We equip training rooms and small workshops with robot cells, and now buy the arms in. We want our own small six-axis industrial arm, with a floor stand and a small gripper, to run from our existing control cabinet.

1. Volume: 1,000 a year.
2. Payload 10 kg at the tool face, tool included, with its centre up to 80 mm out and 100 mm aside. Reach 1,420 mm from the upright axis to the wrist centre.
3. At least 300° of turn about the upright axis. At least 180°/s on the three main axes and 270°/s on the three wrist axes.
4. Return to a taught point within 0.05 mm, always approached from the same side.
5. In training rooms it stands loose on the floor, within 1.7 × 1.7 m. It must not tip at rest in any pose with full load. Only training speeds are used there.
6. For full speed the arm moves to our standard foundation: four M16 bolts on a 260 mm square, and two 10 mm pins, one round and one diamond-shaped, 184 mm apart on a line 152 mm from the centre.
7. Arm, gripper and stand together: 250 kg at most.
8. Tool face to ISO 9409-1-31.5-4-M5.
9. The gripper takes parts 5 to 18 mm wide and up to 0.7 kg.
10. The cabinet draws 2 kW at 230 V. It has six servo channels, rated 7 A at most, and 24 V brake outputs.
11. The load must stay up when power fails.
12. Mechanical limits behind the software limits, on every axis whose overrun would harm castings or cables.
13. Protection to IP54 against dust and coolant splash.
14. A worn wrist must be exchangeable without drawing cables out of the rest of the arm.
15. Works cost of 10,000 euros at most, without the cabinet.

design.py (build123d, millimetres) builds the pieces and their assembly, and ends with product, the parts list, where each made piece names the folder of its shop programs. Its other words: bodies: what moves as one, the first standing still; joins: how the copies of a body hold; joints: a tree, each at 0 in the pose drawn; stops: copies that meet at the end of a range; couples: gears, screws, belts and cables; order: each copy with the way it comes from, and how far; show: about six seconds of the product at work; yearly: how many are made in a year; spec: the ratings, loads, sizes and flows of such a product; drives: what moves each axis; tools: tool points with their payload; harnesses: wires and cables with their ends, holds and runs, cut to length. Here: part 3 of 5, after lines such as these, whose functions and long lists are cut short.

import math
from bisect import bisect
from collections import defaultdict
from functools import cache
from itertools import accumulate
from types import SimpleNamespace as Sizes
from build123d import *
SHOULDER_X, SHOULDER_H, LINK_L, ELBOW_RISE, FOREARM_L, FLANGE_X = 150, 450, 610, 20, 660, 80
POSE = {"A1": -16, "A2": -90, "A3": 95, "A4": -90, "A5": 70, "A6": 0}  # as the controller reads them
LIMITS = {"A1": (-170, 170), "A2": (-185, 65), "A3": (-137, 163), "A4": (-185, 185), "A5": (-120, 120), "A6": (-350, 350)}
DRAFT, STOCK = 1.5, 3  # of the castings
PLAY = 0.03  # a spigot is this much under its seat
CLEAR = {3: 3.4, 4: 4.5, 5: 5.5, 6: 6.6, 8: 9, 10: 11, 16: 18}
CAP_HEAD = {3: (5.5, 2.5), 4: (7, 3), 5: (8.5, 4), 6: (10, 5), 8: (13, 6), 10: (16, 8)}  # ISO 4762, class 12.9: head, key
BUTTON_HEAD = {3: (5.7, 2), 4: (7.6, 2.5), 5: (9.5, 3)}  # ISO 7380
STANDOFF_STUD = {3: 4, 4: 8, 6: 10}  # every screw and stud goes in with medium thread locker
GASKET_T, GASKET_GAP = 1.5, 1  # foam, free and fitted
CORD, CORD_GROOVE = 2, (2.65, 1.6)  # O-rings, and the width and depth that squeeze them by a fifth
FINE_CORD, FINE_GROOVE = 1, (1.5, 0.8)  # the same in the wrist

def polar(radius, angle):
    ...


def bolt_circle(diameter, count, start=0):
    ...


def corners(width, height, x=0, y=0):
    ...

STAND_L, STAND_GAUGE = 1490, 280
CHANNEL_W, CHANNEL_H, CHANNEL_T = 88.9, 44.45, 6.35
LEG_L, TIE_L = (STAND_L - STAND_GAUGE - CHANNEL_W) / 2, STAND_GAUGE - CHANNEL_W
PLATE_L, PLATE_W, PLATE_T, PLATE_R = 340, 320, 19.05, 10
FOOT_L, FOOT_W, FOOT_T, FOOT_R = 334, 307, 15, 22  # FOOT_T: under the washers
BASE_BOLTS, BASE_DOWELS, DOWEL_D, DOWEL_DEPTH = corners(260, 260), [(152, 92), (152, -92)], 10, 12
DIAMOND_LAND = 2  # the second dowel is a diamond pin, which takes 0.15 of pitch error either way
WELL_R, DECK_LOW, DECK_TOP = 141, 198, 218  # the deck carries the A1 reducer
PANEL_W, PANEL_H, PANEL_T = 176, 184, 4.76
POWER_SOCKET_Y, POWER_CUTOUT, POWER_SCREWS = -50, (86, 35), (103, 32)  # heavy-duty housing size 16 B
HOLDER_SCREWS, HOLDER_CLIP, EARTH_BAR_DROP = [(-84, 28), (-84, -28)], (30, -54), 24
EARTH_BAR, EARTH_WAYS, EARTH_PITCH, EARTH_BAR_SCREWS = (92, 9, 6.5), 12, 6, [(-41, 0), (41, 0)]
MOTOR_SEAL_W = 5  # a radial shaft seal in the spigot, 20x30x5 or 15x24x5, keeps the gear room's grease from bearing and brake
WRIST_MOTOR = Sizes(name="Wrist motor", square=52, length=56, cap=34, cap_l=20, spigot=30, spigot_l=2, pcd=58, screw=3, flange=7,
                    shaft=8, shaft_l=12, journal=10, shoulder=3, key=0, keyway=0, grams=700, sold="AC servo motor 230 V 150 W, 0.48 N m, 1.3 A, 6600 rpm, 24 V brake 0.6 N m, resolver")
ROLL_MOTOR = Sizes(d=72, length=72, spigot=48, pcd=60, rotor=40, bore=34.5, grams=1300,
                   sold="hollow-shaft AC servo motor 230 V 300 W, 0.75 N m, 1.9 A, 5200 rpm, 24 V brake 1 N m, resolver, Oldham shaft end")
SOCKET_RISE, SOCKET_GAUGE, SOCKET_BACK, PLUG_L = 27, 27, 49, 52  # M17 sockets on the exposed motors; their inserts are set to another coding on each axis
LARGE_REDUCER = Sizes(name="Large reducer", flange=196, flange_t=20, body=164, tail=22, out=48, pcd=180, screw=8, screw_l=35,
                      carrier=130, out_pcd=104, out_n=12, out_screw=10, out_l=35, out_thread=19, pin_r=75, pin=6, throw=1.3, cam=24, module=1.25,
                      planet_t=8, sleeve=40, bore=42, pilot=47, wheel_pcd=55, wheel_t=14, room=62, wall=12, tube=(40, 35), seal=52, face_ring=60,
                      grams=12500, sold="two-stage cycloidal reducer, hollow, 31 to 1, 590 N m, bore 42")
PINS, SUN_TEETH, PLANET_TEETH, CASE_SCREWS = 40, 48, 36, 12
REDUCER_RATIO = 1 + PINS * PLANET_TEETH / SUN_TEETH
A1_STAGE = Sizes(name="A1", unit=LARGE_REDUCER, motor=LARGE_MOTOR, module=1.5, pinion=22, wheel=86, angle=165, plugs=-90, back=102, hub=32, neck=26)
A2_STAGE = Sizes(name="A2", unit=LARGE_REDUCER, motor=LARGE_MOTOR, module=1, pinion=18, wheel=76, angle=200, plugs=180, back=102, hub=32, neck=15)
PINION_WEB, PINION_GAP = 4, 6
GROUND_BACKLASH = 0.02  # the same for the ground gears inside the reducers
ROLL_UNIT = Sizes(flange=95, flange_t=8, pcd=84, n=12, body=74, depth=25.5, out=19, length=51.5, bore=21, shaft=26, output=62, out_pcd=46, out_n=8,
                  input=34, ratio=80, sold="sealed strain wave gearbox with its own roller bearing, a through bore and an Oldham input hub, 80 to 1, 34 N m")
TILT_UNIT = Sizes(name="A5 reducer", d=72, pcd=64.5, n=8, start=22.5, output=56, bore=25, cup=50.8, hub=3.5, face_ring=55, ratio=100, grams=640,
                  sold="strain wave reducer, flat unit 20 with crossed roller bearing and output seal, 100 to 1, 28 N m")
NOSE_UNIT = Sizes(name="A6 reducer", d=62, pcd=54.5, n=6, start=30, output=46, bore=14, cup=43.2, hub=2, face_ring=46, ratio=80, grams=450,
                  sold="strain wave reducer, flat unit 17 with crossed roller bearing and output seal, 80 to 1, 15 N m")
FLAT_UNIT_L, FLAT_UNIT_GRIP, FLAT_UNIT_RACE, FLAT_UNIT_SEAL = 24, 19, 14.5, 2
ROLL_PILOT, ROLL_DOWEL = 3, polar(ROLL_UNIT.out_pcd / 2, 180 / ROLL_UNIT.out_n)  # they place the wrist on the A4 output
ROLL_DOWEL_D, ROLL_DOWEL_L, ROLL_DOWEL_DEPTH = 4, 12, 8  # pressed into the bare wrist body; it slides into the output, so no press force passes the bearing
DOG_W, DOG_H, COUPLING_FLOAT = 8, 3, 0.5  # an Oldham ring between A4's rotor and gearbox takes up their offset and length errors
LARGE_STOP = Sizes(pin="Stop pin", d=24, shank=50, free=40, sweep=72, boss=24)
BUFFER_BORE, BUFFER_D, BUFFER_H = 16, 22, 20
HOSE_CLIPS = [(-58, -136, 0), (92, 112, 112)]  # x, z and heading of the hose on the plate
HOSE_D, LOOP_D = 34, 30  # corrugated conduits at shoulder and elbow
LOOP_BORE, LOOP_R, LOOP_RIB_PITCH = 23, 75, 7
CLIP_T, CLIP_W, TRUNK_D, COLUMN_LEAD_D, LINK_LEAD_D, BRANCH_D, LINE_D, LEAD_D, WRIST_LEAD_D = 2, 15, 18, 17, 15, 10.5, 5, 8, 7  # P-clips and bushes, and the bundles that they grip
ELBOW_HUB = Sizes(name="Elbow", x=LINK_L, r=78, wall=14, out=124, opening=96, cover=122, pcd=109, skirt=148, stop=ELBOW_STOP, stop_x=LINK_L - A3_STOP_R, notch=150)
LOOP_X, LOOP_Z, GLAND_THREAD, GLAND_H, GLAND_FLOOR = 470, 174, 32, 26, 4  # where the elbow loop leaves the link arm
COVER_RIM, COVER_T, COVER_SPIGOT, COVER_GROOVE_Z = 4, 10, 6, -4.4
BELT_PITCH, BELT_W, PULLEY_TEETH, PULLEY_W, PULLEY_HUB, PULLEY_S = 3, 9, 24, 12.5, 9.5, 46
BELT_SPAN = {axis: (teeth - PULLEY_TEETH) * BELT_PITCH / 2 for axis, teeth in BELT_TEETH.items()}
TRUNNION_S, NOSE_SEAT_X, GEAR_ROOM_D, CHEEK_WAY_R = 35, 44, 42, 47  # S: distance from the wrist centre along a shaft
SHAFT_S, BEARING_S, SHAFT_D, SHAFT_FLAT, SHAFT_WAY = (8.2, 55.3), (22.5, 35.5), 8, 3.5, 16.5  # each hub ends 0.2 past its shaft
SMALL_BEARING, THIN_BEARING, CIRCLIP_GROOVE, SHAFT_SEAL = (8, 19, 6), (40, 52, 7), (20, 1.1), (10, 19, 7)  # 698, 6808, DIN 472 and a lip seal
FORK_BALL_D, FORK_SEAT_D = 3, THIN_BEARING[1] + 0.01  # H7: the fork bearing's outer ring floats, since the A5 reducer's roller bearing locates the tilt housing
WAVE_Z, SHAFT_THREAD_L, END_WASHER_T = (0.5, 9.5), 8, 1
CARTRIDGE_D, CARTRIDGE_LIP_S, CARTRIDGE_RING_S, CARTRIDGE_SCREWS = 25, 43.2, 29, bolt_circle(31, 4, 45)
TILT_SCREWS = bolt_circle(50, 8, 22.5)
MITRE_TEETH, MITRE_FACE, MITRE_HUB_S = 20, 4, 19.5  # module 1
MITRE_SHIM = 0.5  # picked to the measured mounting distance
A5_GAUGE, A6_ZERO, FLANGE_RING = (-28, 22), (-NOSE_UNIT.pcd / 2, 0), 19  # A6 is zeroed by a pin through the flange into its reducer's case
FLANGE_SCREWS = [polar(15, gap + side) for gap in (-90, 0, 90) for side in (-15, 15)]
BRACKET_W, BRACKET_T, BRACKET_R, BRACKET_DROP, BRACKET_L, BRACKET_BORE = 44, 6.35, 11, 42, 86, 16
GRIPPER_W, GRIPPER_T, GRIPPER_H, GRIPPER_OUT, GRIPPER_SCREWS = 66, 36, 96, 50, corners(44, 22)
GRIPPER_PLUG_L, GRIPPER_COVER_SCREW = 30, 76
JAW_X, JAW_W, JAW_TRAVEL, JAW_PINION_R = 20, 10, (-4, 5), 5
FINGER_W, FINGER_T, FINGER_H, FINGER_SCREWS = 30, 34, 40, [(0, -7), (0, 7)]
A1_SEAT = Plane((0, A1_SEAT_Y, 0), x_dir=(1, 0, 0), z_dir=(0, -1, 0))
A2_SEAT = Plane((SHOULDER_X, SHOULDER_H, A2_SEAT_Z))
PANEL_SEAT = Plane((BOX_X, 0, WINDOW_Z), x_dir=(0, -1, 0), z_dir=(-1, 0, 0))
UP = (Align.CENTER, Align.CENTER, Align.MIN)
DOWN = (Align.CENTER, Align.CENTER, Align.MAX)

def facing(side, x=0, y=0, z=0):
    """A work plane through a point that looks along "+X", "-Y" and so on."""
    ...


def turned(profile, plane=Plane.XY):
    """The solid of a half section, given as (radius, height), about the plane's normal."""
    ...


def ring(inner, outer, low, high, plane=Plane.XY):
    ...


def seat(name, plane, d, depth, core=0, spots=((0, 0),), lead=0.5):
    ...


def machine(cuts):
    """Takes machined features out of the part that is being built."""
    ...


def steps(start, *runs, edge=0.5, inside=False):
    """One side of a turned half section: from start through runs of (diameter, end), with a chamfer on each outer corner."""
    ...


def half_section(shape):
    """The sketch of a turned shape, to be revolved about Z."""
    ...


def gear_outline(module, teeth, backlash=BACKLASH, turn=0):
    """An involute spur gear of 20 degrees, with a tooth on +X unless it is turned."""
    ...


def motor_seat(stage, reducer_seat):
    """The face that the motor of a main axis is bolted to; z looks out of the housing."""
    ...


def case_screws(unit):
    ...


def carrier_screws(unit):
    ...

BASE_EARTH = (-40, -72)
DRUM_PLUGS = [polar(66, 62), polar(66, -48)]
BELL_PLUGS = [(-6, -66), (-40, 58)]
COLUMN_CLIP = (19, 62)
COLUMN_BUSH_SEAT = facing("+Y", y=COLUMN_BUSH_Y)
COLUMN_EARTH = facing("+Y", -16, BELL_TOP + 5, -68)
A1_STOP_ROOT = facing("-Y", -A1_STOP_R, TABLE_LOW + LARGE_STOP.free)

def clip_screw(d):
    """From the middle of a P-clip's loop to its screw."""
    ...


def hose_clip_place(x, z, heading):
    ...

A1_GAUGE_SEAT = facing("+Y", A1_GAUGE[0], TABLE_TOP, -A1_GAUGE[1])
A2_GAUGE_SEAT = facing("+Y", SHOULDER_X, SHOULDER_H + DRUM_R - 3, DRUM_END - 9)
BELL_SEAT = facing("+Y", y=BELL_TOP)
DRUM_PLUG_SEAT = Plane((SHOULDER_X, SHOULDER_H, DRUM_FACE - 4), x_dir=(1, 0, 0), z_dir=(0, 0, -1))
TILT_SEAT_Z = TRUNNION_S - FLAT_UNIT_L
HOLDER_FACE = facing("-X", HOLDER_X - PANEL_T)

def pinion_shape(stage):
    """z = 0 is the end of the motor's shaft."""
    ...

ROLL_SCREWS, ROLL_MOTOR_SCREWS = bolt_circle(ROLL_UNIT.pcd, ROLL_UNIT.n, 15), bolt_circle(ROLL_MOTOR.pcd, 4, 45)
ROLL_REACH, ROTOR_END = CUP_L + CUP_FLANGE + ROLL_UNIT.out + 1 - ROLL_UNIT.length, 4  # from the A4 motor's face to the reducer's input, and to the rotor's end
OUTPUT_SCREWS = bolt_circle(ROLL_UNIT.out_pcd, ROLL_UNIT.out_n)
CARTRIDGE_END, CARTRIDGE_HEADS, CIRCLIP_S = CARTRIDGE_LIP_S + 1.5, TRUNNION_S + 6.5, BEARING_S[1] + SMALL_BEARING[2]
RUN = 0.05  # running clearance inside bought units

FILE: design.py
def face_groove(bore, plane, cord=CORD, groove=CORD_GROOVE):
    """The groove for an O-ring in a flat face."""
    return ring(bore + cord - groove[0], bore + cord + groove[0], -groove[1], 0, plane)


def motor_inside(motor):
    """Where the parts of a servo motor lie along it."""
    front, rear = motor.flange + 4, motor.length - 4
    return Sizes(bore=0.84 * motor.square, rotor=0.45 * motor.square, journal=motor.journal, race=2.2 * motor.shaft + 2, front=front, rear=rear,
                 stack=(front + 2, front + 0.62 * (rear - front)), brake=(front + 0.68 * (rear - front), rear), end=motor.length + motor.cap_l - 7)


def socket_places(motor):
    """Mouths of the power and the resolver socket, looking toward the flange."""
    return [Pos(motor.square / 2 + SOCKET_RISE, side * SOCKET_GAUGE / 2, motor.length - SOCKET_BACK) * Rot(180, 0, 0) for side in (-1, 1)]


WRIST_SOCKETS = [Pos(-6, side * 21, WRIST_MOTOR.length + 10) * Rot(0, -90, 0) for side in (-1, 1)]


def make_motor_housing(motor):
    inside, top = motor_inside(motor), motor.length + motor.cap_l
    with BuildPart() as housing:
        with BuildSketch():
            RectangleRounded(motor.square, motor.square, motor.square / 12)
        extrude(amount=motor.length)
        chamfer(housing.edges().group_by(Axis.Z)[-1], motor.square / 40)
        with BuildSketch(Plane.XY.offset(motor.flange)):  # the corners are relieved for the screws
            with PolarLocations(motor.pcd / 2 + 10, 4, 45):
                RectangleRounded(20 + 2.1 * motor.screw, 3.4 * motor.screw, motor.screw)
        extrude(amount=motor.length, mode=Mode.SUBTRACT)
        with BuildSketch(*(Plane.XY.offset(z) for z in (motor.flange + 8, 0.78 * motor.length))):  # seams of the end shields
            Rectangle(motor.square + 2, motor.square + 2)
            Rectangle(motor.square - 1.2, motor.square - 1.2, mode=Mode.SUBTRACT)
        extrude(amount=1, mode=Mode.SUBTRACT)
        Cylinder(motor.cap / 2, top, align=UP)
        fillet(housing.edges().group_by(Axis.Z)[-1], motor.cap / 9)
        with Locations((0, 0, top)):
            Cone(0.26 * motor.cap, 0.3 * motor.cap, 3, align=DOWN, mode=Mode.SUBTRACT)
        Cylinder((motor.spigot - PLAY) / 2, motor.spigot_l, align=DOWN)
        with Locations(*bolt_circle(motor.pcd, 4, 45)):
            Cylinder(CLEAR[motor.screw] / 2, motor.flange, align=UP, mode=Mode.SUBTRACT)
        if motor is WRIST_MOTOR:
            with Locations(*WRIST_SOCKETS):
                Box(18, 9.5, 12, align=DOWN)
        else:
            add(face_groove(motor.spigot + 4, facing("-Z")), mode=Mode.SUBTRACT)
            add(ring(0, motor.seal, -motor.spigot_l, MOTOR_SEAL_W - motor.spigot_l), mode=Mode.SUBTRACT)
            for place in socket_places(motor):  # angled M17 sockets
                with Locations(place):
                    Cylinder(8.5, 10, align=DOWN)
                with Locations(place * Pos(0, 0, -10)):
                    Cylinder(10.5, 36, align=DOWN)
                with Locations(place * Pos(0, 0, -33)):
                    Box(SOCKET_RISE + 1, 23, 23, align=(Align.MAX, Align.CENTER, Align.CENTER))
        race, way = inside.race / 2, inside.journal / 2 + 0.5
        add(turned([(0, -motor.spigot_l), (way, -motor.spigot_l), (way, 3), (race, 3), (race, inside.front), (inside.bore / 2, inside.front),
                    (inside.bore / 2, inside.rear), (race, inside.rear), (race, inside.end + 1), (0, inside.end + 1)]), mode=Mode.SUBTRACT)
    return housing.part


def make_motor_rotor(motor):
    inside = motor_inside(motor)
    shape = Sizes(outer=steps(-motor.shaft_l, (motor.shaft, -motor.shoulder), (inside.journal, inside.front - 1), (inside.journal + 3, inside.stack[0]),
                              (inside.rotor, inside.stack[1]), (inside.journal + 3, inside.rear), (inside.journal, inside.end), edge=0.3), bore=None)
    with BuildPart() as rotor:
        revolve(half_section(shape), axis=Axis.Z)
        with Locations((0, 0, -motor.shaft_l)):
            if motor.key:
                Cylinder(2.5, 14, align=UP, mode=Mode.SUBTRACT)
                with Locations((motor.shaft / 2 + motor.keyway - 0.3, 0, motor.shaft_l - PINION_GAP - 1.5 * motor.key + 0.5)):
                    Box(motor.key, motor.key - 0.02, 1.5 * motor.key, align=(Align.MAX, Align.CENTER, Align.MIN))
            else:
                Cylinder(2, SHAFT_THREAD_L, align=UP, mode=Mode.SUBTRACT)
                with Locations((SHAFT_FLAT, 0, 0)):
                    Box(2, motor.shaft, motor.shaft_l - motor.shoulder, align=(Align.MIN, Align.CENTER, Align.MIN), mode=Mode.SUBTRACT)
    return rotor.part

def make_ring(inner, outer, low, high):
    with BuildPart() as part:
        with BuildSketch(Plane.XY.offset(low)):
            Circle(outer / 2)
            Circle(inner / 2, mode=Mode.SUBTRACT)
        extrude(amount=high - low)
    return part.part


def make_stator(inner, outer, low, high):
    """Laminations with twelve wound teeth."""
    with BuildPart() as stator:
        with BuildSketch(Plane.XY.offset(low)):
            Circle(outer / 2)
            Circle(inner / 2, mode=Mode.SUBTRACT)
            with PolarLocations(inner / 2, 12):
                Rectangle(0.7 * (outer - inner), inner / 16, mode=Mode.SUBTRACT)
        extrude(amount=high - low)
    return stator.part


def make_motor_stator(motor):
    inside = motor_inside(motor)
    return make_stator(inside.rotor + 1, inside.bore, *inside.stack)


def make_motor_brake(motor):
    inside = motor_inside(motor)
    return make_ring(inside.journal + 4, inside.bore, *inside.brake)


def make_motor_bearing(motor):
    inside = motor_inside(motor)
    return make_ring(inside.journal + RUN, inside.race, 0, motor.flange)


def make_motor_resolver(motor):
    inside = motor_inside(motor)
    return make_ring(inside.journal + 1, inside.race, inside.end - motor.cap_l / 3, inside.end)


def make_motor_seal(motor):
    """The lip is drawn free, smaller than the journal that it runs on."""
    return make_lip_seal(motor.journal - 0.6, motor.seal, MOTOR_SEAL_W)


ROLL_SOCKETS = [Rot(0, 0, 90) * Pos(0, side * 28, ROLL_MOTOR.length + 8) for side in (-1, 1)]


def make_roll_motor_housing():
    motor = ROLL_MOTOR
    shape = Sizes(outer=steps(-3, (motor.spigot - PLAY, 0), (motor.d, motor.length)),
                  bore=steps(-3, (motor.rotor + 1, 2), (THIN_BEARING[1], 10), (motor.d - 6, motor.length - 10), (THIN_BEARING[1], motor.length - 2),
                             (motor.rotor + 1, motor.length), edge=0, inside=True))
    with BuildPart() as housing:
        revolve(half_section(shape), axis=Axis.Z)
        with Locations(*ROLL_MOTOR_SCREWS):
            Cylinder(2, 8, align=UP, mode=Mode.SUBTRACT)
        with Locations(*ROLL_SOCKETS):
            Box(18, 9.5, 9, align=DOWN)
    return housing.part


def dogs(d, turn):
    """The two driving dogs on the end of a hollow shaft."""
    with BuildSketch(mode=Mode.PRIVATE) as outline:
        Circle(d / 2 - 0.5)
        Circle(ROLL_UNIT.bore / 2, mode=Mode.SUBTRACT)
        Rectangle(d, DOG_W - RUN, rotation=turn, mode=Mode.INTERSECT)
    return outline.sketch


def make_roll_motor_rotor():
    motor = ROLL_MOTOR
    shape = Sizes(outer=steps(-ROTOR_END, (motor.rotor, 9), (motor.rotor + 4, motor.length - 9), (motor.rotor, motor.length), edge=0.3),
                  bore=steps(-ROTOR_END, (ROLL_UNIT.bore, 5 - ROTOR_END), (motor.bore, motor.length), edge=0, inside=True))
    with BuildPart() as rotor:
        revolve(half_section(shape), axis=Axis.Z)
        extrude(Pos(0, 0, -ROTOR_END) * dogs(motor.rotor, 0), amount=-DOG_H)
    return rotor.part


# ---------------------------------------------------------------- bought: cycloidal reducers; z = 0 is the case's seat, the output looks to +z
def reducer_inside(unit):
    discs = unit.flange_t + 2
    return Sizes(discs=discs, disc_t=discs / 2 - 0.5, crank_r=unit.module * (SUN_TEETH + PLANET_TEETH) / 2, journal=unit.cam * 7 / 12,
                 post=unit.cam - 4, race=unit.body - 10, planets=-unit.tail - unit.planet_t, nose=unit.out - STOCK - 1, bearing=unit.flange_t / 2)


def crank_spots(unit):
    return bolt_circle(2 * reducer_inside(unit).crank_r, 3)


def make_reducer_case(unit):
    inside = reducer_inside(unit)
    shape = Sizes(outer=steps(-unit.tail, (unit.body - PLAY, 0), (unit.flange, unit.flange_t), (unit.body, inside.nose)),
                  bore=steps(-unit.tail, (inside.race, -2), (2 * unit.pin_r, inside.discs + 2), (inside.race, inside.nose), edge=0, inside=True))
    with BuildPart() as case:
        revolve(half_section(shape), axis=Axis.Z)
        with PolarLocations(unit.pin_r, PINS):
            Cylinder(unit.pin / 2, inside.discs, align=UP)
        with Locations(*case_screws(unit)):
            Cylinder(CLEAR[unit.screw] / 2, unit.flange_t, align=UP, mode=Mode.SUBTRACT)
        add(ring(unit.body - 2 * CORD_GROOVE[1], unit.body + 1, -8 - CORD_GROOVE[0] / 2, -8 + CORD_GROOVE[0] / 2), mode=Mode.SUBTRACT)  # for the O-ring
    return case.part


def make_o_ring(bore, cord=CORD):
    with BuildPart() as seal:
        Torus((bore + cord) / 2, cord / 2)
    return seal.part


def make_reducer_carrier(unit):
    inside = reducer_inside(unit)
    with BuildPart() as carrier:
        add(ring(unit.bore, unit.carrier - PLAY, inside.discs + 0.2, unit.out))
        chamfer(carrier.edges().group_by(Axis.Z)[-1], 0.5)
        with Locations((0, 0, -1)):
            with PolarLocations(inside.crank_r, 3, 60):
                Cylinder(inside.post / 2, inside.discs + 2, align=UP)
        add(ring(unit.pilot + RUN, unit.carrier - PLAY, 0.2 - unit.tail, -0.2))
        add(ring(0, unit.pilot + 4.2, -11 - RUN / 2, -7 + RUN / 2), mode=Mode.SUBTRACT)
        with Locations(*((x, y, -unit.tail) for x, y in crank_spots(unit))):
            Cylinder((inside.journal + RUN) / 2, unit.tail + inside.discs + 6.5, align=UP, mode=Mode.SUBTRACT)
        with Locations(*((x, y, unit.out) for x, y in carrier_screws(unit))):
            Cylinder(unit.out_screw / 2, unit.out_thread, align=DOWN, mode=Mode.SUBTRACT)
        add(face_groove(unit.face_ring, facing("+Z", z=unit.out)), mode=Mode.SUBTRACT)
    return carrier.part


def make_reducer_disc(unit):
    """The lobes follow the pins' path round the disc, one pin's radius inside it."""
    inside, lobes, points = reducer_inside(unit), PINS - 1, []
    for k in range(17):
        t = 2 * math.pi / lobes * (k / 16 - 0.5)
        path = unit.pin_r * Vector(math.cos(t), math.sin(t)) - unit.throw * Vector(math.cos(PINS * t), math.sin(PINS * t))
        normal = unit.pin_r * Vector(math.cos(t), math.sin(t)) - PINS * unit.throw * Vector(math.cos(PINS * t), math.sin(PINS * t))
        points.append(path - normal.normalized() * (unit.pin / 2 + RUN))
    lobe = Edge.make_spline(points)
    with BuildPart() as disc:
        with BuildSketch():
            add(Face(Wire([lobe.rotate(Axis.Z, 360 * k / lobes) for k in range(lobes)])))
            Circle(unit.bore / 2 + 2 * unit.throw, mode=Mode.SUBTRACT)
            with PolarLocations(inside.crank_r, 6):
                Circle((unit.cam + RUN) / 2, mode=Mode.SUBTRACT)
        extrude(amount=inside.disc_t)
    return disc.part


def make_reducer_crank(unit):
    inside = reducer_inside(unit)
    with BuildPart() as crank:
        with BuildSketch(Plane.XY.offset(inside.planets)):
            add(gear_outline(unit.module, PLANET_TEETH, GROUND_BACKLASH, turn=180 / PLANET_TEETH))
        extrude(amount=unit.planet_t, dir=(0, 0, 1))
        with Locations((0, 0, -unit.tail)):
            Cylinder(inside.journal / 2, unit.tail + inside.discs + 6, align=UP)
        with Locations((unit.throw, 0, 0), (-unit.throw, 0, inside.discs - inside.disc_t)):
            Cylinder(unit.cam / 2, inside.disc_t, align=UP)
    return crank.part


def make_reducer_sleeve(unit):
    inside = reducer_inside(unit)
    low = -unit.sleeve - unit.wheel_t + 2
    with BuildPart() as sleeve:
        with BuildSketch(Plane.XY.offset(inside.planets - 1)):
            add(gear_outline(unit.module, SUN_TEETH, GROUND_BACKLASH))
        extrude(amount=unit.planet_t + 1, dir=(0, 0, 1))
        add(ring(0, unit.wheel_pcd + 8, -unit.sleeve, inside.planets - 1))
        add(ring(0, unit.pilot - PLAY, low, -4))
        add(ring(0, unit.pilot + 4, -11, -7))  # its bearing in the carrier
        Hole(unit.bore / 2)
        with Locations(*((x, y, -unit.sleeve) for x, y in bolt_circle(unit.wheel_pcd, 6))):
            Cylinder(2, 8, align=UP, mode=Mode.SUBTRACT)
    return sleeve.part


def make_main_bearing(unit):
    inside = reducer_inside(unit)
    return make_ring(unit.carrier - PLAY + RUN, inside.race, 0, inside.bearing)


def make_lip_seal(shaft, bore, width):
    r, room = shaft / 2, (bore - shaft) / 2
    outline = [(0.25, 0), (0.95, 0), (1, 0.1), (1, 1), (0.75, 1), (0.75, 0.3), (0.4, 0.3), (0.35, 0.95), (0.2, 0.95), (0, 0.75), (0, 0.65), (0.2, 0.3)]
    with BuildPart() as seal:
        with BuildSketch(Plane.XZ):
            Polygon(*((r + a * room, b * width) for a, b in outline), align=None)
        revolve(axis=Axis.Z)
    return seal.part


def make_tube_seal(unit):
    """Lip and rubber jacket are drawn free."""
    return make_lip_seal(unit.tube[0] - 1.2, unit.seal + 0.3, 7)


def make_shaft_seal():
    """Lip and jacket are drawn free; the jacket also spaces the bearings' outer rings."""
    shaft, bore, width = SHAFT_SEAL
    return make_lip_seal(shaft - 0.6, bore + 0.2, width)


def make_output_seal(unit):
    """The lip is drawn free, smaller than the carrier that it runs on."""
    return make_lip_seal(0.978 * unit.carrier, reducer_inside(unit).race, 5)


# ---------------------------------------------------------------- bought: strain wave reducers, laid out likewise
def make_roll_reducer_case():
    unit, nose = ROLL_UNIT, ROLL_UNIT.out - ROLL_PILOT - 1
    shape = Sizes(outer=steps(-unit.depth, (unit.body - PLAY, 0), (unit.flange, unit.flange_t), (unit.body, nose)),
                  bore=steps(-unit.depth, (unit.shaft + RUN, -19), (51.5, 2), (unit.output + RUN, nose), edge=0, inside=True))
    with BuildPart() as case:
        revolve(half_section(shape), axis=Axis.Z)
        with Locations(*ROLL_SCREWS):
            Cylinder(CLEAR[3] / 2, unit.flange_t, align=UP, mode=Mode.SUBTRACT)
        add(roller_race(unit.output, 10, RUN), mode=Mode.SUBTRACT)
        with Locations((-unit.flange / 2, 0)):  # zero notch
            Cylinder(1.5, unit.flange_t, align=UP, mode=Mode.SUBTRACT)
    return case.part


def roller_race(d, z, more=0):
    """A ring of crossed rollers that carries a turning part of a reducer."""
    return turned([(d / 2 - 1, z - 2.2 - more), (d / 2 + 1.2 + more, z), (d / 2 - 1, z + 2.2 + more)])


def make_roll_reducer_output():
    unit = ROLL_UNIT
    shape = Sizes(outer=steps(-18, (50.8, 2.3), (unit.output - PLAY, unit.out), edge=0), bore=steps(-18, (49.2, 2.3), (unit.shaft + RUN, unit.out), edge=0, inside=True))
    with BuildPart() as output:
        revolve(half_section(shape), axis=Axis.Z)
        chamfer(output.edges().group_by(Axis.Z)[-1].sort_by(SortBy.RADIUS)[-1], 0.5)
        add(roller_race(unit.output, 10))
        machine([seat("dowel hole", facing("+Z", z=unit.out), ROLL_DOWEL_D + PLAY, ROLL_DOWEL_L - ROLL_DOWEL_DEPTH + 1, spots=[ROLL_DOWEL], lead=0.3)])
        with Locations(*((x, y, unit.out) for x, y in OUTPUT_SCREWS)):
            Cylinder(2, 12, align=DOWN, mode=Mode.SUBTRACT)
    return output.part


def make_roll_reducer_input():
    unit = ROLL_UNIT
    low = unit.out + 1 - unit.length
    with BuildPart() as shaft:
        revolve(half_section(Sizes(outer=steps(low, (unit.input, -unit.depth - 0.2), (unit.shaft, unit.out + 1), edge=0.3), bore=None)), axis=Axis.Z)
        with BuildSketch(Plane.XY.offset(-18.8)):  # the wave generator
            Ellipse(24.4, 23.6)
        extrude(amount=9)
        Hole(unit.bore / 2)
        extrude(Pos(0, 0, low) * dogs(unit.input, 90), amount=-DOG_H)
    return shaft.part


def unit_screws(unit):
    return bolt_circle(unit.pcd, unit.n, unit.start)


def output_threads(unit):
    return TILT_SCREWS + CARTRIDGE_SCREWS if unit is TILT_UNIT else FLANGE_SCREWS


def make_flat_reducer_case(unit):
    shape = Sizes(outer=steps(0, (unit.d - PLAY, FLAT_UNIT_GRIP)), bore=steps(0, (unit.cup + 0.6, 11.8), (unit.output + RUN, FLAT_UNIT_GRIP), edge=0, inside=True))
    with BuildPart() as case:
        revolve(half_section(shape), axis=Axis.Z)
        with Locations(*unit_screws(unit)):
            Cylinder(CLEAR[3] / 2, FLAT_UNIT_GRIP, align=UP, mode=Mode.SUBTRACT)
        add(roller_race(unit.output, FLAT_UNIT_RACE, RUN), mode=Mode.SUBTRACT)
        add(ring(0, unit.output + 2 * FLAT_UNIT_SEAL, FLAT_UNIT_GRIP - FLAT_UNIT_SEAL, FLAT_UNIT_GRIP), mode=Mode.SUBTRACT)
        add(face_groove(unit.face_ring, facing("-Z"), FINE_CORD, FINE_GROOVE), mode=Mode.SUBTRACT)
        if unit is NOSE_UNIT:
            with Locations((*A6_ZERO, FLAT_UNIT_GRIP)):
                Cylinder(1.5, 6, align=DOWN, mode=Mode.SUBTRACT)
    return case.part


def make_flat_reducer_seal(unit):
    """The lip is drawn free."""
    return make_lip_seal(unit.output - 0.5, unit.output + 2 * FLAT_UNIT_SEAL, FLAT_UNIT_SEAL)


def make_flat_reducer_output(unit):
    shape = Sizes(outer=steps(1, (unit.cup, 12), (unit.output, FLAT_UNIT_L), edge=0), bore=steps(1, (unit.cup - 1.6, 12), (unit.bore, FLAT_UNIT_L), edge=0, inside=True))
    with BuildPart() as output:
        revolve(half_section(shape), axis=Axis.Z)
        chamfer(output.edges().group_by(Axis.Z)[-1].sort_by(SortBy.RADIUS)[0], 0.5)
        add(roller_race(unit.output, FLAT_UNIT_RACE))
        if unit is NOSE_UNIT:
            add(face_groove(FLANGE_RING, facing("+Z", z=FLAT_UNIT_L), FINE_CORD, FINE_GROOVE), mode=Mode.SUBTRACT)
        with Locations(*((x, y, FLAT_UNIT_L) for x, y in output_threads(unit))):
            Cylinder(1.5, 9, align=DOWN, mode=Mode.SUBTRACT)
    return output.part


def flatted_bore():
    """Every hub in the wrist has this bore, whose flat lies on that of its shaft."""
    with BuildSketch(mode=Mode.PRIVATE) as bore:
        Circle((SHAFT_D + 0.02) / 2)
        with Locations((SHAFT_FLAT + 0.01, 0)):
            Rectangle(2, SHAFT_D, align=(Align.MIN, Align.CENTER), mode=Mode.SUBTRACT)
    return bore.sketch


def make_wave_generator(unit):
    """The hub is on the side of the shaft's end."""
    low, high = WAVE_Z
    with BuildPart() as cam:
        with BuildSketch(Plane.XY.offset(low)):
            Ellipse(unit.cup / 2 - 1, unit.cup / 2 - 1.7)
        extrude(amount=high - low)
        with Locations((0, 0, high if unit is NOSE_UNIT else low - unit.hub)):
            Cylinder(6, unit.hub, align=UP)
        extrude(flatted_bore(), amount=FLAT_UNIT_L, both=True, mode=Mode.SUBTRACT)
    return cam.part


# ---------------------------------------------------------------- bought: wrist gearing
PULLEY_R = PULLEY_TEETH * BELT_PITCH / (2 * math.pi)
MITRE_TOE, MITRE_RIM = 1 - MITRE_FACE * math.sqrt(2) / MITRE_TEETH, 1.6
MITRE_FRONT_S = MITRE_TOE * (MITRE_TEETH / 2 + MITRE_RIM / math.sqrt(2))


def make_pulley():
    """HTD 3M, with two flanges and a recess for the end screw."""
    with BuildPart() as pulley:
        with BuildSketch():
            Circle(PULLEY_R - 0.38)
            with PolarLocations(PULLEY_R - 0.38, PULLEY_TEETH, 180 / PULLEY_TEETH):
                SlotOverall(2.56, 2, mode=Mode.SUBTRACT)
        extrude(amount=PULLEY_W)
        with Locations((0, 0, 0), (0, 0, PULLEY_W - 1.2)):
            Cylinder(13, 1.2, align=UP)
        extrude(flatted_bore(), amount=PULLEY_W, mode=Mode.SUBTRACT)
        add(ring(0, 13, PULLEY_HUB, PULLEY_W), mode=Mode.SUBTRACT)
    return pulley.part


def make_belt(axis):
    with BuildPart() as belt:  # its teeth are left off
        with BuildSketch():
            with Locations((-BELT_SPAN[axis] / 2, 0)):
                SlotCenterToCenter(BELT_SPAN[axis], 2 * (PULLEY_R + 0.8))
                SlotCenterToCenter(BELT_SPAN[axis], 2 * (PULLEY_R - 0.38), mode=Mode.SUBTRACT)
        extrude(amount=BELT_W / 2, both=True)
    return belt.part


def make_mitre_gear():
    """z = 0 is the apex of the pitch cone."""
    r, toe = MITRE_TEETH / 2, MITRE_TOE

    def heel(height, across=0):
        return Vector(r + height / math.sqrt(2), across, r - height / math.sqrt(2))

    tip, root = heel(1), heel(-MITRE_RIM)
    gap = [(-1.25, 0.42), (-0.6, 0.62), (0, 0.83), (0.5, 1.08), (1.2, 1.5)]
    with BuildPart() as gear:
        with BuildSketch(Plane.XZ):
            Polygon((0, toe * root.Z), (toe * root.X, toe * root.Z), (toe * tip.X, toe * tip.Z), (tip.X, tip.Z), (root.X, root.Z), (8, root.Z),
                    (8, MITRE_HUB_S), (0, MITRE_HUB_S), align=None)
        revolve(axis=Axis.Z)
        outline = [heel(h, w) for h, w in gap] + [heel(h, -w) for h, w in gap[::-1]]
        space = Solid.make_loft([Wire.make_polygon([point * size for point in outline]) for size in (toe - 0.1, 1.1)], ruled=True)
        with PolarLocations(0, MITRE_TEETH):
            add(space, mode=Mode.SUBTRACT)
        extrude(flatted_bore(), amount=MITRE_HUB_S, mode=Mode.SUBTRACT)
    return gear.part


SLEEVES = {"A5 sleeve": BEARING_S[0] - TILT_SEAT_Z - WAVE_Z[1], "A6 sleeve": NOSE_SEAT_X + WAVE_Z[0] - CIRCLIP_S,
           "Gear sleeve": BEARING_S[0] - MITRE_HUB_S - MITRE_SHIM, "Pulley sleeve": PULLEY_S - CIRCLIP_S}


def make_sleeve(name):
    return make_ring(8.1, 11, 0, SLEEVES[name])


def make_inner_ring(bore, outside, width):
    return make_ring(bore, bore + 0.33 * (outside - bore), 0, width)


def make_outer_ring(bore, outside, width):
    return make_ring(bore + 0.33 * (outside - bore) + RUN, outside, 0, width)


def make_fork_bearing_ring(inner):
    """The row of balls leads the floating outer ring by its groove; it is drawn as a bead on the inner ring"""
    bore, outside, width = THIN_BEARING
    with BuildPart() as race:
        add((make_inner_ring if inner else make_outer_ring)(*THIN_BEARING))
        with Locations((0, 0, width / 2)):
            Torus((bore + outside) / 4, (FORK_BALL_D if inner else FORK_BALL_D + RUN) / 2, mode=Mode.ADD if inner else Mode.SUBTRACT)
    return race.part


def make_circlip():
    """DIN 472, 19 x 1, as fitted."""
    r = CIRCLIP_GROOVE[0] / 2
    with BuildPart() as clip:
        with BuildSketch():
            Circle(r)
            with Locations((0, -0.4)):
                Circle(r - 1.8, mode=Mode.SUBTRACT)
            Rectangle(4.2, 2 * r, align=(Align.CENTER, Align.MAX), mode=Mode.SUBTRACT)
            with Locations((-3.4, -7.2), (3.4, -7.2)):
                Circle(1.5)
                Circle(0.7, mode=Mode.SUBTRACT)
        extrude(amount=1)
    return clip.part


# ---------------------------------------------------------------- bought: gripper; z = 0 is its mounting face, the jaws look to +z
GRIPPER_SOCKET = facing("-X", -GRIPPER_W / 2, 0, 12).location
RACK_Z = GRIPPER_H - 14


def make_gripper_housing():
    near, far = (JAW_X + end + side * JAW_W / 2 for end, side in zip(JAW_TRAVEL, (-1, 1)))
    with BuildPart() as housing:
        with BuildSketch():
            RectangleRounded(GRIPPER_W, GRIPPER_T, 4)
        extrude(amount=GRIPPER_H)
        chamfer(housing.edges().group_by(Axis.Z)[0], 1)
        for z, width, height in ((RACK_Z, 28.1, 8.1), (RACK_Z, 24.1, 14)):  # T-slots of the jaws
            with Locations(*((side * (near + far) / 2, 0, z - 0.05) for side in (-1, 1))):
                Box(far - near, width, height + 0.05, align=UP, mode=Mode.SUBTRACT)
        with Locations((0, 0, RACK_Z - 0.05)):
            Box(2 * near, 17, 6.1, align=UP, mode=Mode.SUBTRACT)
            Cylinder(3 + RUN / 2, 6, align=DOWN, mode=Mode.SUBTRACT)
        with Locations((0, 0, RACK_Z - 5.9)):
            Cylinder(11.5, 46.2, align=DOWN, mode=Mode.SUBTRACT)
        with Locations(*GRIPPER_SCREWS):
            Cylinder(2, 9, align=UP, mode=Mode.SUBTRACT)
        with Locations(GRIPPER_SOCKET):
            Cylinder(4, 7, align=UP)
        with Locations(facing("+Y", 0, GRIPPER_T / 2, GRIPPER_COVER_SCREW), facing("-Y", 0, -GRIPPER_T / 2, GRIPPER_COVER_SCREW)):  # sunk screw heads
            Cylinder(3, 1.5, align=DOWN, mode=Mode.SUBTRACT)
            Cylinder(2.5, 1.5, align=DOWN)
            Cylinder(1, 1.2, align=DOWN, mode=Mode.SUBTRACT)
    return housing.part


def make_gripper_jaw():
    with BuildPart() as jaw:
        with Locations((JAW_X, 0, RACK_Z)):
            Box(JAW_W, 28, 8, align=UP)
            Box(JAW_W, 24, 15, align=UP)
        with Locations((JAW_X, JAW_PINION_R + RUN, RACK_Z)):  # its rack
            Box(JAW_X + 6, 3, 6, align=(Align.MAX, Align.MIN, Align.MIN))
        with Locations(*((JAW_X + x, y, GRIPPER_H + 1) for x, y in FINGER_SCREWS)):
            Cylinder(2, 8, align=DOWN, mode=Mode.SUBTRACT)
    return jaw.part


def make_gripper_rotor():
    with BuildPart() as rotor:
        revolve(half_section(Sizes(outer=steps(RACK_Z - 52, (11, RACK_Z - 41), (22, RACK_Z - 6), (6, RACK_Z), (2 * JAW_PINION_R, RACK_Z + 6), edge=0), bore=None)), axis=Axis.Z)
    return rotor.part


def make_gripper_spring():
    """A spiral spring between housing and rotor, drawn as a ring. It keeps the jaws closed without power."""
    return make_ring(12, 23, RACK_Z - 52.1, RACK_Z - 42)


# ---------------------------------------------------------------- bought: fasteners and fittings
def hexagon(across, z, height, mode=Mode.ADD):
    with BuildSketch(Plane.XY.offset(z), mode=Mode.PRIVATE) as outline:
        RegularPolygon(across / 2, 6, major_radius=False)
    extrude(outline.sketch, amount=height, mode=mode)


def make_cap_screw(d, length):
    head, key = CAP_HEAD[d]
    with BuildPart() as screw:
        Cylinder(d / 2, length, align=DOWN)
        Cylinder(head / 2, d, align=UP)
        chamfer(screw.edges().group_by(Axis.Z)[0] + screw.edges().group_by(Axis.Z)[-1], d / 10)
        hexagon(key, d, -0.55 * d, Mode.SUBTRACT)
    return screw.part


def make_button_screw(d, length):
    head, key = BUTTON_HEAD[d]
    with BuildPart() as screw:
        with BuildSketch(Plane.XZ):
            with BuildLine():
                Polyline((0.39 * d, 0.55 * d), (0, 0.55 * d), (0, -length), (d / 2, -length), (d / 2, 0), (head / 2, 0), (head / 2, 0.08 * d))
                RadiusArc((0.39 * d, 0.55 * d), (head / 2, 0.08 * d), d)
            make_face()
        revolve(axis=Axis.Z)
        hexagon(key, 0.55 * d, -0.35 * d, Mode.SUBTRACT)
    return screw.part


def make_base_bolt():
    with BuildPart() as bolt:
        hexagon(24, 0, 10)
        Cone(29, 11.7, 10, align=UP, mode=Mode.INTERSECT)
        Cylinder(8, 35, align=DOWN)
    return bolt.part


def make_nut(d, across, height):
    with BuildPart() as nut:
        hexagon(across, 0, height)
        Hole(d / 2)
    return nut.part


def make_dowel(d, length):
    with BuildPart() as pin:
        Cylinder(d / 2, length, align=UP)
        chamfer(pin.edges().filter_by(GeomType.CIRCLE), d / 12)
    return pin.part


def make_diamond_pin():
    """Its head bears only on two lands, which look along X."""
    r = (DOWEL_D - PLAY) / 2
    with BuildPart() as pin:
        revolve(half_section(Sizes(outer=steps(0, (DOWEL_D, DOWEL_DEPTH), (2 * r, 2 * DOWEL_DEPTH), edge=0.8), bore=None)), axis=Axis.Z)
        with BuildSketch(Plane.XY.offset(DOWEL_DEPTH)):
            Circle(DOWEL_D)
            lands = corners(2 * r, DIAMOND_LAND)
            Polygon(lands[0], (0, 0.8 * r), lands[1], (-DOWEL_D / 2 - 1, 0), lands[2], (0, -0.8 * r), lands[3], (DOWEL_D / 2 + 1, 0), align=None, mode=Mode.SUBTRACT)
        extrude(amount=DOWEL_DEPTH, mode=Mode.SUBTRACT)
    return pin.part


def make_standoff(d, length):
    with BuildPart() as post:
        hexagon(CAP_HEAD[d][0], 0, length)
        Cylinder(d / 2, STANDOFF_STUD[d], align=DOWN)
        with Locations((0, 0, length)):
            Cylinder(d / 2, 2 * d + 1, align=DOWN, mode=Mode.SUBTRACT)
    return post.part


def make_screw_plug():
    with BuildPart() as plug:
        Cylinder(5, 8, align=DOWN)
        Cylinder(7, 3, align=UP)
        chamfer(plug.edges().group_by(Axis.Z)[-1], 0.5)
        hexagon(5, 3, -5, Mode.SUBTRACT)
    return plug.part


def make_buffer():
    """It is stretched over its pin, and drawn free."""
    with BuildPart() as buffer:
        Cylinder(BUFFER_D / 2, BUFFER_H, align=UP)
        fillet(buffer.edges().group_by(Axis.Z)[-1], 1.5)
        Hole(BUFFER_BORE / 2 - 0.3)
    return buffer.part


def make_gauge_cap():
    with BuildPart() as cap:
        Cylinder(6, 4, align=UP)
        fillet(cap.edges().group_by(Axis.Z)[-1], 0.8)
        Cylinder(4.85, 3, align=UP, mode=Mode.SUBTRACT)
    return cap.part


def make_hole_plug(d, oversize):
    """Two barbs grip in the hole; they are drawn free."""
    r, barb = d / 2 - 0.1, (d + oversize) / 2
    with BuildPart() as plug:
        with BuildSketch(Plane.XZ):
            Polygon((0, 2), (0, 0), (r - 1.6, 0), (r - 1.6, -9), (r - 0.5, -9), (barb, -6), (barb, -5), (r, -5), (barb, -3), (barb, -2), (r, -2), (r, 0),
                    (d / 2 + 2.5, 0), (d / 2 + 2.5, 2), align=None)
        revolve(axis=Axis.Z)
        fillet(plug.edges().filter_by(GeomType.CIRCLE).group_by(Axis.Z)[-1], 1.5)
    return plug.part


def make_edge_bush(d, bore):
    """It rounds the mouth of a cable tube, where the cables twist."""
    with BuildPart() as bush:
        Cylinder(bore / 2 - 0.05, 8, align=DOWN)
        Cylinder(d / 2, 2.5, align=UP)
        Hole(bore / 2 - 1.1)
        fillet(bush.edges().group_by(Axis.Z)[-1], 1.1)
    return bush.part


def make_p_clip(d):
    """It stands on z = 0 under its loop, which is open along Y; the screw is on +X."""
    with BuildPart() as clip:
        with BuildSketch(Plane.XZ):
            Rectangle(clip_screw(d) + 7, CLIP_T, align=(Align.MIN, Align.MIN))
            with Locations((0, d / 2 + CLIP_T)):
                Circle(d / 2 + CLIP_T - 0.1)
                Circle(d / 2, mode=Mode.SUBTRACT)
        extrude(amount=CLIP_W / 2, both=True)
        fillet(clip.edges().filter_by(Axis.Z).group_by(Axis.X)[-1], 5)
        with Locations((clip_screw(d), 0)):
            Cylinder(3.2, CLIP_T, align=UP, mode=Mode.SUBTRACT)
    return clip.part


def make_gland(hose, bore):
    """A straight fitting, M32 x 1.5, for corrugated conduit. bore: the open way, or that of the rubber insert that seals and grips the cables."""
    with BuildPart() as gland:
        Cylinder(GLAND_THREAD / 2, 10, align=DOWN)
        hexagon(41, 0, 7)
        Cylinder(hose / 2 + 3, GLAND_H, align=UP)
        chamfer(gland.edges().group_by(Axis.Z)[-1], 1.5)
        Hole(bore / 2)
        with Locations((0, 0, GLAND_H)):
            Cylinder(hose / 2, GLAND_H - GLAND_FLOOR, align=DOWN, mode=Mode.SUBTRACT)
        if hose == LOOP_D:  # a barb snaps in behind the conduit's second rib
            catch, r = GLAND_FLOOR + 2 * LOOP_RIB_PITCH - 1.2, hose / 2
            add(turned([(r + 1, catch), (r - 0.6, catch), (r, catch + 2), (r + 1, catch + 2)]))
    return gland.part


@cache
def loop_path():
    """The middle of the elbow conduit, from the link arm's gland to that on the A3 axis."""
    mouth, lean = ELBOW_HUB.out + COVER_T + GLAND_H, math.degrees(math.acos((LINK_L - LOOP_X) / (2 * LOOP_R)))
    with BuildLine(mode=Mode.PRIVATE) as path:
        riser = Line((LOOP_X, LOOP_Z + GLAND_FLOOR), (LOOP_X, mouth + polar(2 * LOOP_R, lean)[1]))
        bow = JernArc(riser @ 1, riser % 1, LOOP_R, -180 - lean)
        back = JernArc(bow @ 1, bow % 1, LOOP_R, lean)
        Line(back @ 1, (LINK_L, mouth + GLAND_FLOOR - GLAND_H))
    return Plane.XZ * path.wire()


def make_elbow_conduit():
    path, r = loop_path(), LOOP_D / 2
    count = round(path.length / LOOP_RIB_PITCH)
    with BuildPart() as conduit:  # smooth inside
        with BuildSketch(Plane(path @ 0, z_dir=path % 0)):
            Circle(r - 1.5)
            Circle(LOOP_BORE / 2, mode=Mode.SUBTRACT)
        sweep(path=path)
        add([ring(LOOP_BORE + 2, LOOP_D, -2, 2, Plane(path @ t, x_dir=(0, 1, 0), z_dir=path % t)) for t in ((k + 0.5) / count for k in range(count))])
    return conduit.part


def make_earth_bar():
    """The wires go in along Y, each under a screw of its own."""
    length, width, height = EARTH_BAR
    with BuildPart() as bar:
        Box(length, width, height, align=UP)
        with Locations((0, 0, height)):
            with GridLocations(EARTH_PITCH, 0, EARTH_WAYS, 1):
                Cylinder(2.4, 3, align=UP)
        with BuildSketch(facing("+Y", z=height / 2)):
            with GridLocations(EARTH_PITCH, 0, EARTH_WAYS, 1):
                Circle(2)
        extrude(amount=width, both=True, mode=Mode.SUBTRACT)
        with Locations(*EARTH_BAR_SCREWS):
            Cylinder(CLEAR[4] / 2, height, align=UP, mode=Mode.SUBTRACT)
    return bar.part


def make_grommet(hole_d, bore, length, spots=((0, 0),)):
    """It is drawn free: the hole squeezes its wall by a ninth."""
    squeeze = (hole_d - bore * len(spots)) / 16
    with BuildPart() as grommet:
        Cylinder(hole_d / 2 + squeeze, length, align=DOWN)
        chamfer(grommet.edges().group_by(Axis.Z)[0], squeeze + 0.5)
        Cylinder(hole_d / 2 + 2.5, 2.5, align=UP)
        with Locations(*spots):
            Hole(bore / 2)
        fillet(grommet.edges().group_by(Axis.Z)[-1], 1)
    return grommet.part


def make_round_plug(thread, d, length):
    """A straight cable plug whose nut takes the socket's thread; z = 0 is the socket's mouth."""
    nut = 10 if thread > 8 else 6
    shape = Sizes(outer=steps(-nut, (d, 0.2 * length), (d - 3, 0.26 * length), (d - 1, 0.75 * length), (0.7 * d, length)), bore=None)
    with BuildPart() as plug:
        revolve(half_section(shape), axis=Axis.Z)
        Cylinder(thread / 2, nut, align=DOWN, mode=Mode.SUBTRACT)
    return plug.part


ANGLED_PLUG_H, ANGLED_PLUG_L = 17, 28


def make_angled_plug():
    with BuildPart() as plug:
        Cylinder(6, 8, align=DOWN)
        Cylinder(7.5, ANGLED_PLUG_H + 8, align=UP)
        fillet(plug.edges().group_by(Axis.Z)[-1], 2)
        with Locations(facing("+X", z=ANGLED_PLUG_H)):
            Cylinder(5.5, ANGLED_PLUG_L, align=UP)
    return plug.part


def make_round_socket():
    """M12, for a panel hole of M16 x 1.5."""
    with BuildPart() as socket:
        Cylinder(8, 15, align=DOWN)
        hexagon(19, 0, 4)
        with Locations((0, 0, 4)):
            Cylinder(6, 9, align=DOWN, mode=Mode.SUBTRACT)
    return socket.part


def make_round_inlet(poles):
    """M12 with pins, for the same hole."""
    with BuildPart() as inlet:
        Cylinder(8, 15, align=DOWN)
        hexagon(19, 0, 4)
        add(ring(9.5, 12, 4, 14))
        with Locations(*bolt_circle(5, poles, 45)):
            Cylinder(0.5 if poles == 4 else 0.4, 11, align=UP)
    return inlet.part


def make_motor_socket():
    """Bulkhead housing of size 16 B with a male crimp insert of 40 poles: the live cable from the cabinet has the shrouded contacts."""
    with BuildPart() as socket:
        with BuildSketch():
            RectangleRounded(POWER_SCREWS[0] + 11, POWER_SCREWS[1] + 11, 4)
            with Locations(*corners(*POWER_SCREWS)):
                Circle(CLEAR[4] / 2, mode=Mode.SUBTRACT)
        extrude(amount=4)
        with BuildSketch():
            RectangleRounded(93, 43, 5)
        extrude(amount=28)
        with Locations((0, 0, 28)):
            Box(85, 35, 10, align=DOWN, mode=Mode.SUBTRACT)
        with Locations((0, 0, 18)), GridLocations(6, 6, 10, 4):
            Cylinder(1.25, 8, align=UP)
        with Locations(*(facing("+Y", x, 0, 14) for x in (-25, 25))):  # pegs of the locking levers
            Cylinder(3, 53)
        Box(POWER_CUTOUT[0] - 3, POWER_CUTOUT[1] - 1, 14, align=DOWN)
    return socket.part


# ---------------------------------------------------------------- where each copy stands, how it moves and when it is fitted
BASE = Pos(0, 0, CHANNEL_H + PLATE_T) * Rot(0, 0, 180)
COLUMN = BASE * Rot(0, 0, -POSE["A1"]) * Rot(90, 0, 0)
LINK = COLUMN * Pos(SHOULDER_X, SHOULDER_H, 0) * Rot(0, 0, -POSE["A2"])
ARM = LINK * Pos(LINK_L, 0, 0) * Rot(0, 0, -POSE["A3"])
WRIST = ARM * Pos(FOREARM_L, ELBOW_RISE, 0) * Rot(POSE["A4"], 0, 0)
TILT = WRIST * Rot(0, 0, -POSE["A5"])
NOSE = TILT * Rot(0, 90, 0)
FLANGE = NOSE * Pos(0, 0, FLANGE_X) * Rot(0, 0, POSE["A6"])
GRIPPER = FLANGE * Pos(BRACKET_DROP, 0, GRIPPER_OUT) * Rot(0, 90, 0)
PANEL = BASE * PANEL_SEAT.offset(GASKET_GAP).location
OVER = Rot(180, 0, 0)

PLACES, BODIES = defaultdict(list), defaultdict(list, frame=[])
JOINS, JOINTS, COUPLES, MOTORS, ENDS, HOLDS = [], [], [], {}, {}, {}


def point(place, x=0, y=0, z=0):
    return [round(v, 4) for v in (place * Pos(x, y, z)).position]


def way(place, x=0, y=0, z=1):
    return [round(v, 7) for v in (place * Pos(x, y, z)).position - place.position]


def fit(piece, body_name, *places):
    """Adds copies of a piece to a body, and gives their names."""
    names = [f"{piece}-{len(PLACES[piece]) + k + 1}" for k in range(len(places))]
    PLACES[piece] += places
    BODIES[body_name] += names
    return names


def joined(names, other, how):
    JOINS.extend([name, other, how] for name in names)
    return names


def put(names, place=None, travel=0):
    """A step of the order: the copies come along the z of that place, from below if travel is negative."""
    return [{"put": names, "from": way(place, z=math.copysign(1, travel)), "travel": abs(travel)} if travel else {"put": names}]


def group(name, order, place, travel):
    return [{"group": name, "steps": order}] + put([f"@{name}"], place, travel)


def screws(kind, d, length, body_name, place, spots=((0, 0),), z=0):
    return put(fit(f"{kind} screw M{d}x{length}", body_name, *(place * Pos(x, y, z) for x, y in spots)), place, max(length + 2, 20))


def fitting(piece, body_name, place, spots=((0, 0),), travel=20):
    return put(fit(piece, body_name, *(place * Pos(x, y) for x, y in spots)), place, travel)


def washer_screws(length, body_name, place, spots, travel=20):
    return fitting("Washer M4", body_name, place, spots, travel) + screws("Cap", 4, length, body_name, place, spots, 0.8)


def gauge(body_name, place):
    """A gauge cartridge under its dust cap."""
    cartridge = fit("Gauge cartridge", body_name, place)
    return put(cartridge, place, 20) + put(joined(fit("Gauge cap", body_name, place * Pos(0, 0, 3)), cartridge[0], "press"), place, 10)


def end_stop(stop, body_name, casting, place):
    pin = joined(fit(stop.pin, body_name, place), casting, "press")
    return put(pin, place, stop.shank + stop.free + 5) + put(joined(fit("Buffer", body_name, place * Pos(0, 0, stop.free)), pin[0], "press"), place, BUFFER_H + 5)


def edge_bush(piece, body_name, tube, mouth):
    return put(joined(fit(piece, body_name, mouth), tube, "glue"), mouth, 15)


def cable_bush(hold, piece, body_name, housing, place):
    """A slit bush that is laid round the bundle and pressed into its seat, where it grips and seals."""
    bush = joined(fit(piece, body_name, place), housing, "press")
    HOLDS[hold] = {"by": bush[0], "at": point(place, z=-4), "along": way(place)}
    return bush

def earth_screw(end, on, body_name, place):
    """A screw with a toothed washer, which takes a ring terminal of the harness; the wire leaves along x."""
    ENDS[end] = {"on": on, "by": "ring M6", "at": point(place), "out": way(place, 1, 0, 0), "row": way(place)}
    return fitting("Toothed washer", body_name, place, travel=110) + fitting("Cap screw M6x10", body_name, place * Pos(0, 0, 0.7), travel=120)


def hinge(name, on, moves, place, sense=1):
    span = {"range": [limit - POSE[name] for limit in LIMITS[name]]} if name in LIMITS else {}
    JOINTS.append({"name": name, "type": "hinge", "on": on, "moves": moves, "at": point(place), "axis": way(place, z=sense), **span})


def geared(name, on, place, drive, between, **how):
    """A body of the same name that turns on its own hinge as another joint drives it."""
    hinge(name, on, name, place)
    COUPLES.append({"follows": name, "drive": drive, "between": between, **how})


def p_clip(hold, d, body_name, screw_place, lift=0, *way_out, screw_l=10):
    """A clip with its screw, on a standoff if it is lifted; its loop becomes a hold of the harness."""
    order = fitting(f"Standoff M6x{lift}", body_name, screw_place) if lift else []
    place = screw_place * Pos(-clip_screw(d), 0, lift)
    clip = fit(f"P-clip {d}", body_name, place)
    HOLDS[hold] = {"by": clip[0], "at": point(place, z=d / 2 + CLIP_T), "along": way(place, 0, 1, 0)}
    return order + [{"put": clip, "path": [way(place, z=6), *way_out]}] + screws("Cap", 6, screw_l, body_name, screw_place, z=lift + CLIP_T)


def servo_motor(axis, motor, body_name, place, rotor_place):
    inside, name = motor_inside(motor), motor.name
    MOTORS[axis] = fit(f"{name} housing", body_name, place) + fit(f"{name} rotor", f"{axis} rotor", rotor_place)
    seal = [] if motor is WRIST_MOTOR else fit(f"{name} seal", body_name, place * Pos(0, 0, MOTOR_SEAL_W - motor.spigot_l) * OVER)  # its lip faces the grease
    return (MOTORS[axis] + fit(f"{name} stator", body_name, place) + fit(f"{name} brake", body_name, place) + fit(f"{name} resolver", body_name, place)
            + fit(f"{name} bearing", body_name, place * Pos(0, 0, 3), place * Pos(0, 0, inside.rear)) + seal)


def main_axis(stage, frame, seat_plane, case_body, carrier_body, carrier_turn, sense):
    """Reducer, spur stage and motor of A1, A2 or A3. sense: the way that the carrier turns in the case as the axis counts up."""
    axis, unit, motor, inside = stage.name, stage.unit, stage.motor, reducer_inside(stage.unit)
    case_place = frame * seat_plane.location
    input_turn, crank_turn = REDUCER_RATIO * carrier_turn, -PINS * carrier_turn  # in the case and in the carrier; they time the discs' lobes to the pins
    carrier_place, input_place = case_place * Rot(0, 0, carrier_turn), case_place * Rot(0, 0, input_turn)
    case, carrier = fit(f"{unit.name} case", case_body, case_place), fit(f"{unit.name} carrier", carrier_body, carrier_place)
    sleeve = fit(f"{unit.name} sleeve", f"{axis} input", input_place)
    parts = (case + carrier + sleeve + fit(f"{unit.name} bearing", case_body, case_place * Pos(0, 0, -2 - inside.bearing), case_place * Pos(0, 0, inside.discs + 2))
             + fit(f"{unit.name} seal", case_body, case_place * Pos(0, 0, inside.nose) * OVER) + fit(f"{unit.name} O-ring", case_body, case_place * Pos(0, 0, -8)))
    geared(f"{axis} input", case_body, case_place * Pos(0, 0, -10), axis, sleeve + carrier, ratio=sense * REDUCER_RATIO, unit=True)
    cranks = [carrier_place * Pos(x, y) * Rot(0, 0, crank_turn) for x, y in crank_spots(unit)]
    for k, place in enumerate(cranks, 1):
        parts += fit(f"{unit.name} crank", f"{axis} crank {k}", place)
        geared(f"{axis} crank {k}", carrier_body, place, f"{axis} input", parts[-1:] + sleeve, ratio=-PINS / REDUCER_RATIO, unit=True)
    for k, side in enumerate((1, -1)):
        cam = Pos(side * unit.throw, 0, k * (inside.discs - inside.disc_t))
        parts += fit(f"{unit.name} disc", f"{axis} disc {k + 1}", carrier_place * Rot(0, 0, crank_turn) * cam * Rot(0, 0, 180 * k - crank_turn))
        geared(f"{axis} disc {k + 1}", f"{axis} crank 1", cranks[0] * cam, axis, parts[-1:] + case, ratio=sense * PINS, unit=True)
        JOINTS[-1]["range"] = sorted(sense * PINS * (limit - POSE[axis]) for limit in LIMITS[axis])

    wheel_place = input_place * Pos(0, 0, -unit.sleeve) * OVER
    wheel_copy = fit(f"{axis} wheel", f"{axis} input", wheel_place)
    reducer = (put(parts) + put(wheel_copy, wheel_place, 20) + screws("Cap", 4, unit.wheel_t + 6, f"{axis} input", wheel_place, bolt_circle(unit.wheel_pcd, 6), unit.wheel_t)
               + fitting(f"O-ring {unit.face_ring}x{CORD}", carrier_body, carrier_place * Pos(0, 0, unit.out - CORD_GROOVE[1] + CORD / 2)))

    mesh = stage.angle + 180 + ((stage.angle - input_turn) * stage.wheel + 180) / stage.pinion
    flange = frame * motor_seat(stage, seat_plane).location
    housing_place, rotor_place = flange * Rot(0, 0, -stage.plugs), flange * Rot(0, 0, -mesh)
    pinion_place, pinion_l = rotor_place * Pos(0, 0, -motor.shaft_l) * OVER, pinion_shape(stage).end
    pinion_copy = fit(f"{axis} pinion", f"{axis} rotor", pinion_place)
    drive = (put(servo_motor(axis, motor, case_body, housing_place, rotor_place)) + put(pinion_copy, pinion_place, 30)
             + screws("Cap", 5, 5 * round(pinion_l / 5 + 2), f"{axis} rotor", pinion_place, z=pinion_l)
             + fitting(f"O-ring {motor.spigot + 4}x{CORD}", case_body, flange * Pos(0, 0, CORD_GROOVE[1] - CORD / 2), travel=-80))
    geared(f"{axis} rotor", case_body, flange * Pos(0, 0, 8) * OVER, f"{axis} input", pinion_copy + wheel_copy, ratio=-stage.wheel / stage.pinion)

    plugs = []
    for end, kind, socket in zip(("power", "resolver"), ("M17 6", "M17 9"), socket_places(motor)):
        plugs += fit("Motor plug", case_body, housing_place * socket)
        ENDS[f"{axis} {end}"] = {"on": MOTORS[axis][0], "drawn": plugs[-1], "by": kind, "at": point(housing_place * socket, z=PLUG_L), "out": way(housing_place * socket), "keyed": f"insert coding {axis[1]}"}
    return (group(f"{axis} reducer", reducer, case_place, 130) + screws("Cap", unit.screw, unit.screw_l, case_body, case_place, case_screws(unit), unit.flange_t)
            + group(f"{axis} motor", drive, flange, 100) + screws("Cap", motor.screw, motor.screw_l, case_body, flange, bolt_circle(motor.pcd, 4, 45), motor.flange)
            + put(plugs, flange, -12))


def inner_sockets(axis, place, sockets):
    for end, kind, socket in zip(("power", "resolver"), ("Micro-Fit 2x3", "Micro-Fit 2x5"), sockets):
        ENDS[f"{axis} {end}"] = {"on": MOTORS[axis][0], "by": kind, "at": point(place * socket), "out": way(place * socket), "row": way(place * socket, 1, 0, 0), "keyed": "lead length"}


def build_stand():
    top, sides, half = Pos(0, 0, CHANNEL_H) * OVER, (-1, 1), STAND_GAUGE / 2
    rails = fit("Stand rail", "frame", *(Pos(0, side * half) * top for side in sides))
    ties = fit("Stand tie", "frame", *(Pos(side * half, 0) * Rot(0, 0, 90) * top for side in sides))
    legs, webbed = [], []
    for rail, side in zip(rails, sides):
        joined(ties, rail, "weld")
        walls = [x * half + wall * (CHANNEL_W - CHANNEL_T) / 2 for x in sides for wall in sides]
        webs = fit("Stand web", "frame", *(facing("+X", x - CHANNEL_T / 2, side * half, CHANNEL_H - CHANNEL_T).location for x in walls))
        webbed.append(group(f"webbed rail {len(webbed) + 1}", put([rail]) + put(joined(webs, rail, "weld"), BASE, -50), BASE, 50))
        legs += joined(fit("Stand leg", "frame", *(Pos(x * half, side * (STAND_L - LEG_L) / 2) * Rot(0, 0, 90) * top for x in sides)), rail, "weld")
    plate = fit("Mounting plate", "frame", BASE * Pos(0, 0, -PLATE_T))
    joined(rails + ties, plate[0], "weld")
    dowels = joined([fit(piece, "frame", BASE * Pos(x, y, -DOWEL_DEPTH))[0] for piece, (x, y) in zip(("Base dowel", "Diamond pin"), BASE_DOWELS)], plate[0], "press")
    return webbed[0] + put(ties, BASE, 50) + webbed[1] + put(legs, BASE, 50) + put(plate, BASE, 30) + put(dowels, BASE, 20)


def build_column():
    bell, drum, mouth = (COLUMN * plane.location for plane in (BELL_SEAT, DRUM_PLUG_SEAT, COLUMN_BUSH_SEAT))
    start, end = (COLUMN * hose_clip_place(*clip) * Pos(clip_screw(HOSE_D), 0) for clip in HOSE_CLIPS)
    seal = COLUMN * A1_SEAT.location * Pos(0, 0, -LARGE_REDUCER.room - 7)
    return (put(fit("Column", "column", COLUMN)) + put(joined(fit("A1 tube seal", "column", seal), "Column-1", "press"), seal, 100)
            + p_clip("hose start", HOSE_D, "column", start) + p_clip("hose end", HOSE_D, "column", end)
            + p_clip("column", COLUMN_LEAD_D, "column", bell * Pos(*COLUMN_CLIP), 60)
            + fitting("Grease plug", "column", bell, BELL_PLUGS) + fitting("Grease plug", "column", drum, [(x, -y) for x, y in DRUM_PLUGS])
            + main_axis(A1_STAGE, COLUMN, A1_SEAT, "column", "frame", -POSE["A1"], -1) + main_axis(A2_STAGE, COLUMN, A2_SEAT, "column", "link arm", -POSE["A2"], -1)
            + end_stop(LARGE_STOP, "column", "Column-1", COLUMN * A1_STOP_ROOT.location)
            + earth_screw("column earth", "Column-1", "column", COLUMN * COLUMN_EARTH.location * Rot(0, 0, 90))
            + gauge("column", COLUMN * A1_GAUGE_SEAT.location) + gauge("column", COLUMN * A2_GAUGE_SEAT.location)
            + put(cable_bush("column bush", "Column bush", "column", "Column-1", mouth), mouth, 15))


def build_base():
    unit, under = LARGE_REDUCER, BASE * facing("-Z", z=DECK_LOW).location
    leg = under * HOLDER_FACE.location
    bar = leg * Pos(0, -EARTH_BAR_DROP)
    foot = (put(fit("Base", "frame", BASE)) + put(joined(fit("A1 cable tube", "frame", BASE * Pos(0, 0, DECK_LOW)), "Base-1", "press"), BASE, 60)
            + edge_bush("A1 edge bush", "frame", "A1 cable tube-1", under) + group("column", build_column(), BASE, 140)
            + screws("Cap", unit.out_screw, unit.out_l, "frame", under, carrier_screws(unit))
            + earth_screw("base earth", "Base-1", "frame", under * Pos(*BASE_EARTH) * Rot(0, 0, 180))
            + fitting("Cable holder", "frame", under, travel=210) + screws("Cap", 6, 16, "frame", under, HOLDER_SCREWS, PANEL_T)
            + fitting("Earth bar", "frame", bar, travel=160) + screws("Cap", 4, 12, "frame", bar, EARTH_BAR_SCREWS, EARTH_BAR[2])
            + p_clip("base", TRUNK_D, "frame", leg * Pos(*HOLDER_CLIP) * Rot(0, 0, 90), 0, way(leg, z=160)))
    return group("base", foot, BASE, 30) + [{"put": fit(piece, "frame", BASE * Pos(x, y, z)), "path": [[0, 0, 45], way(BASE, 0, y, 0)]}
                                            for piece, z in (("Base washer", FOOT_T), ("Base bolt", FOOT_T + 3)) for x, y in BASE_BOLTS]
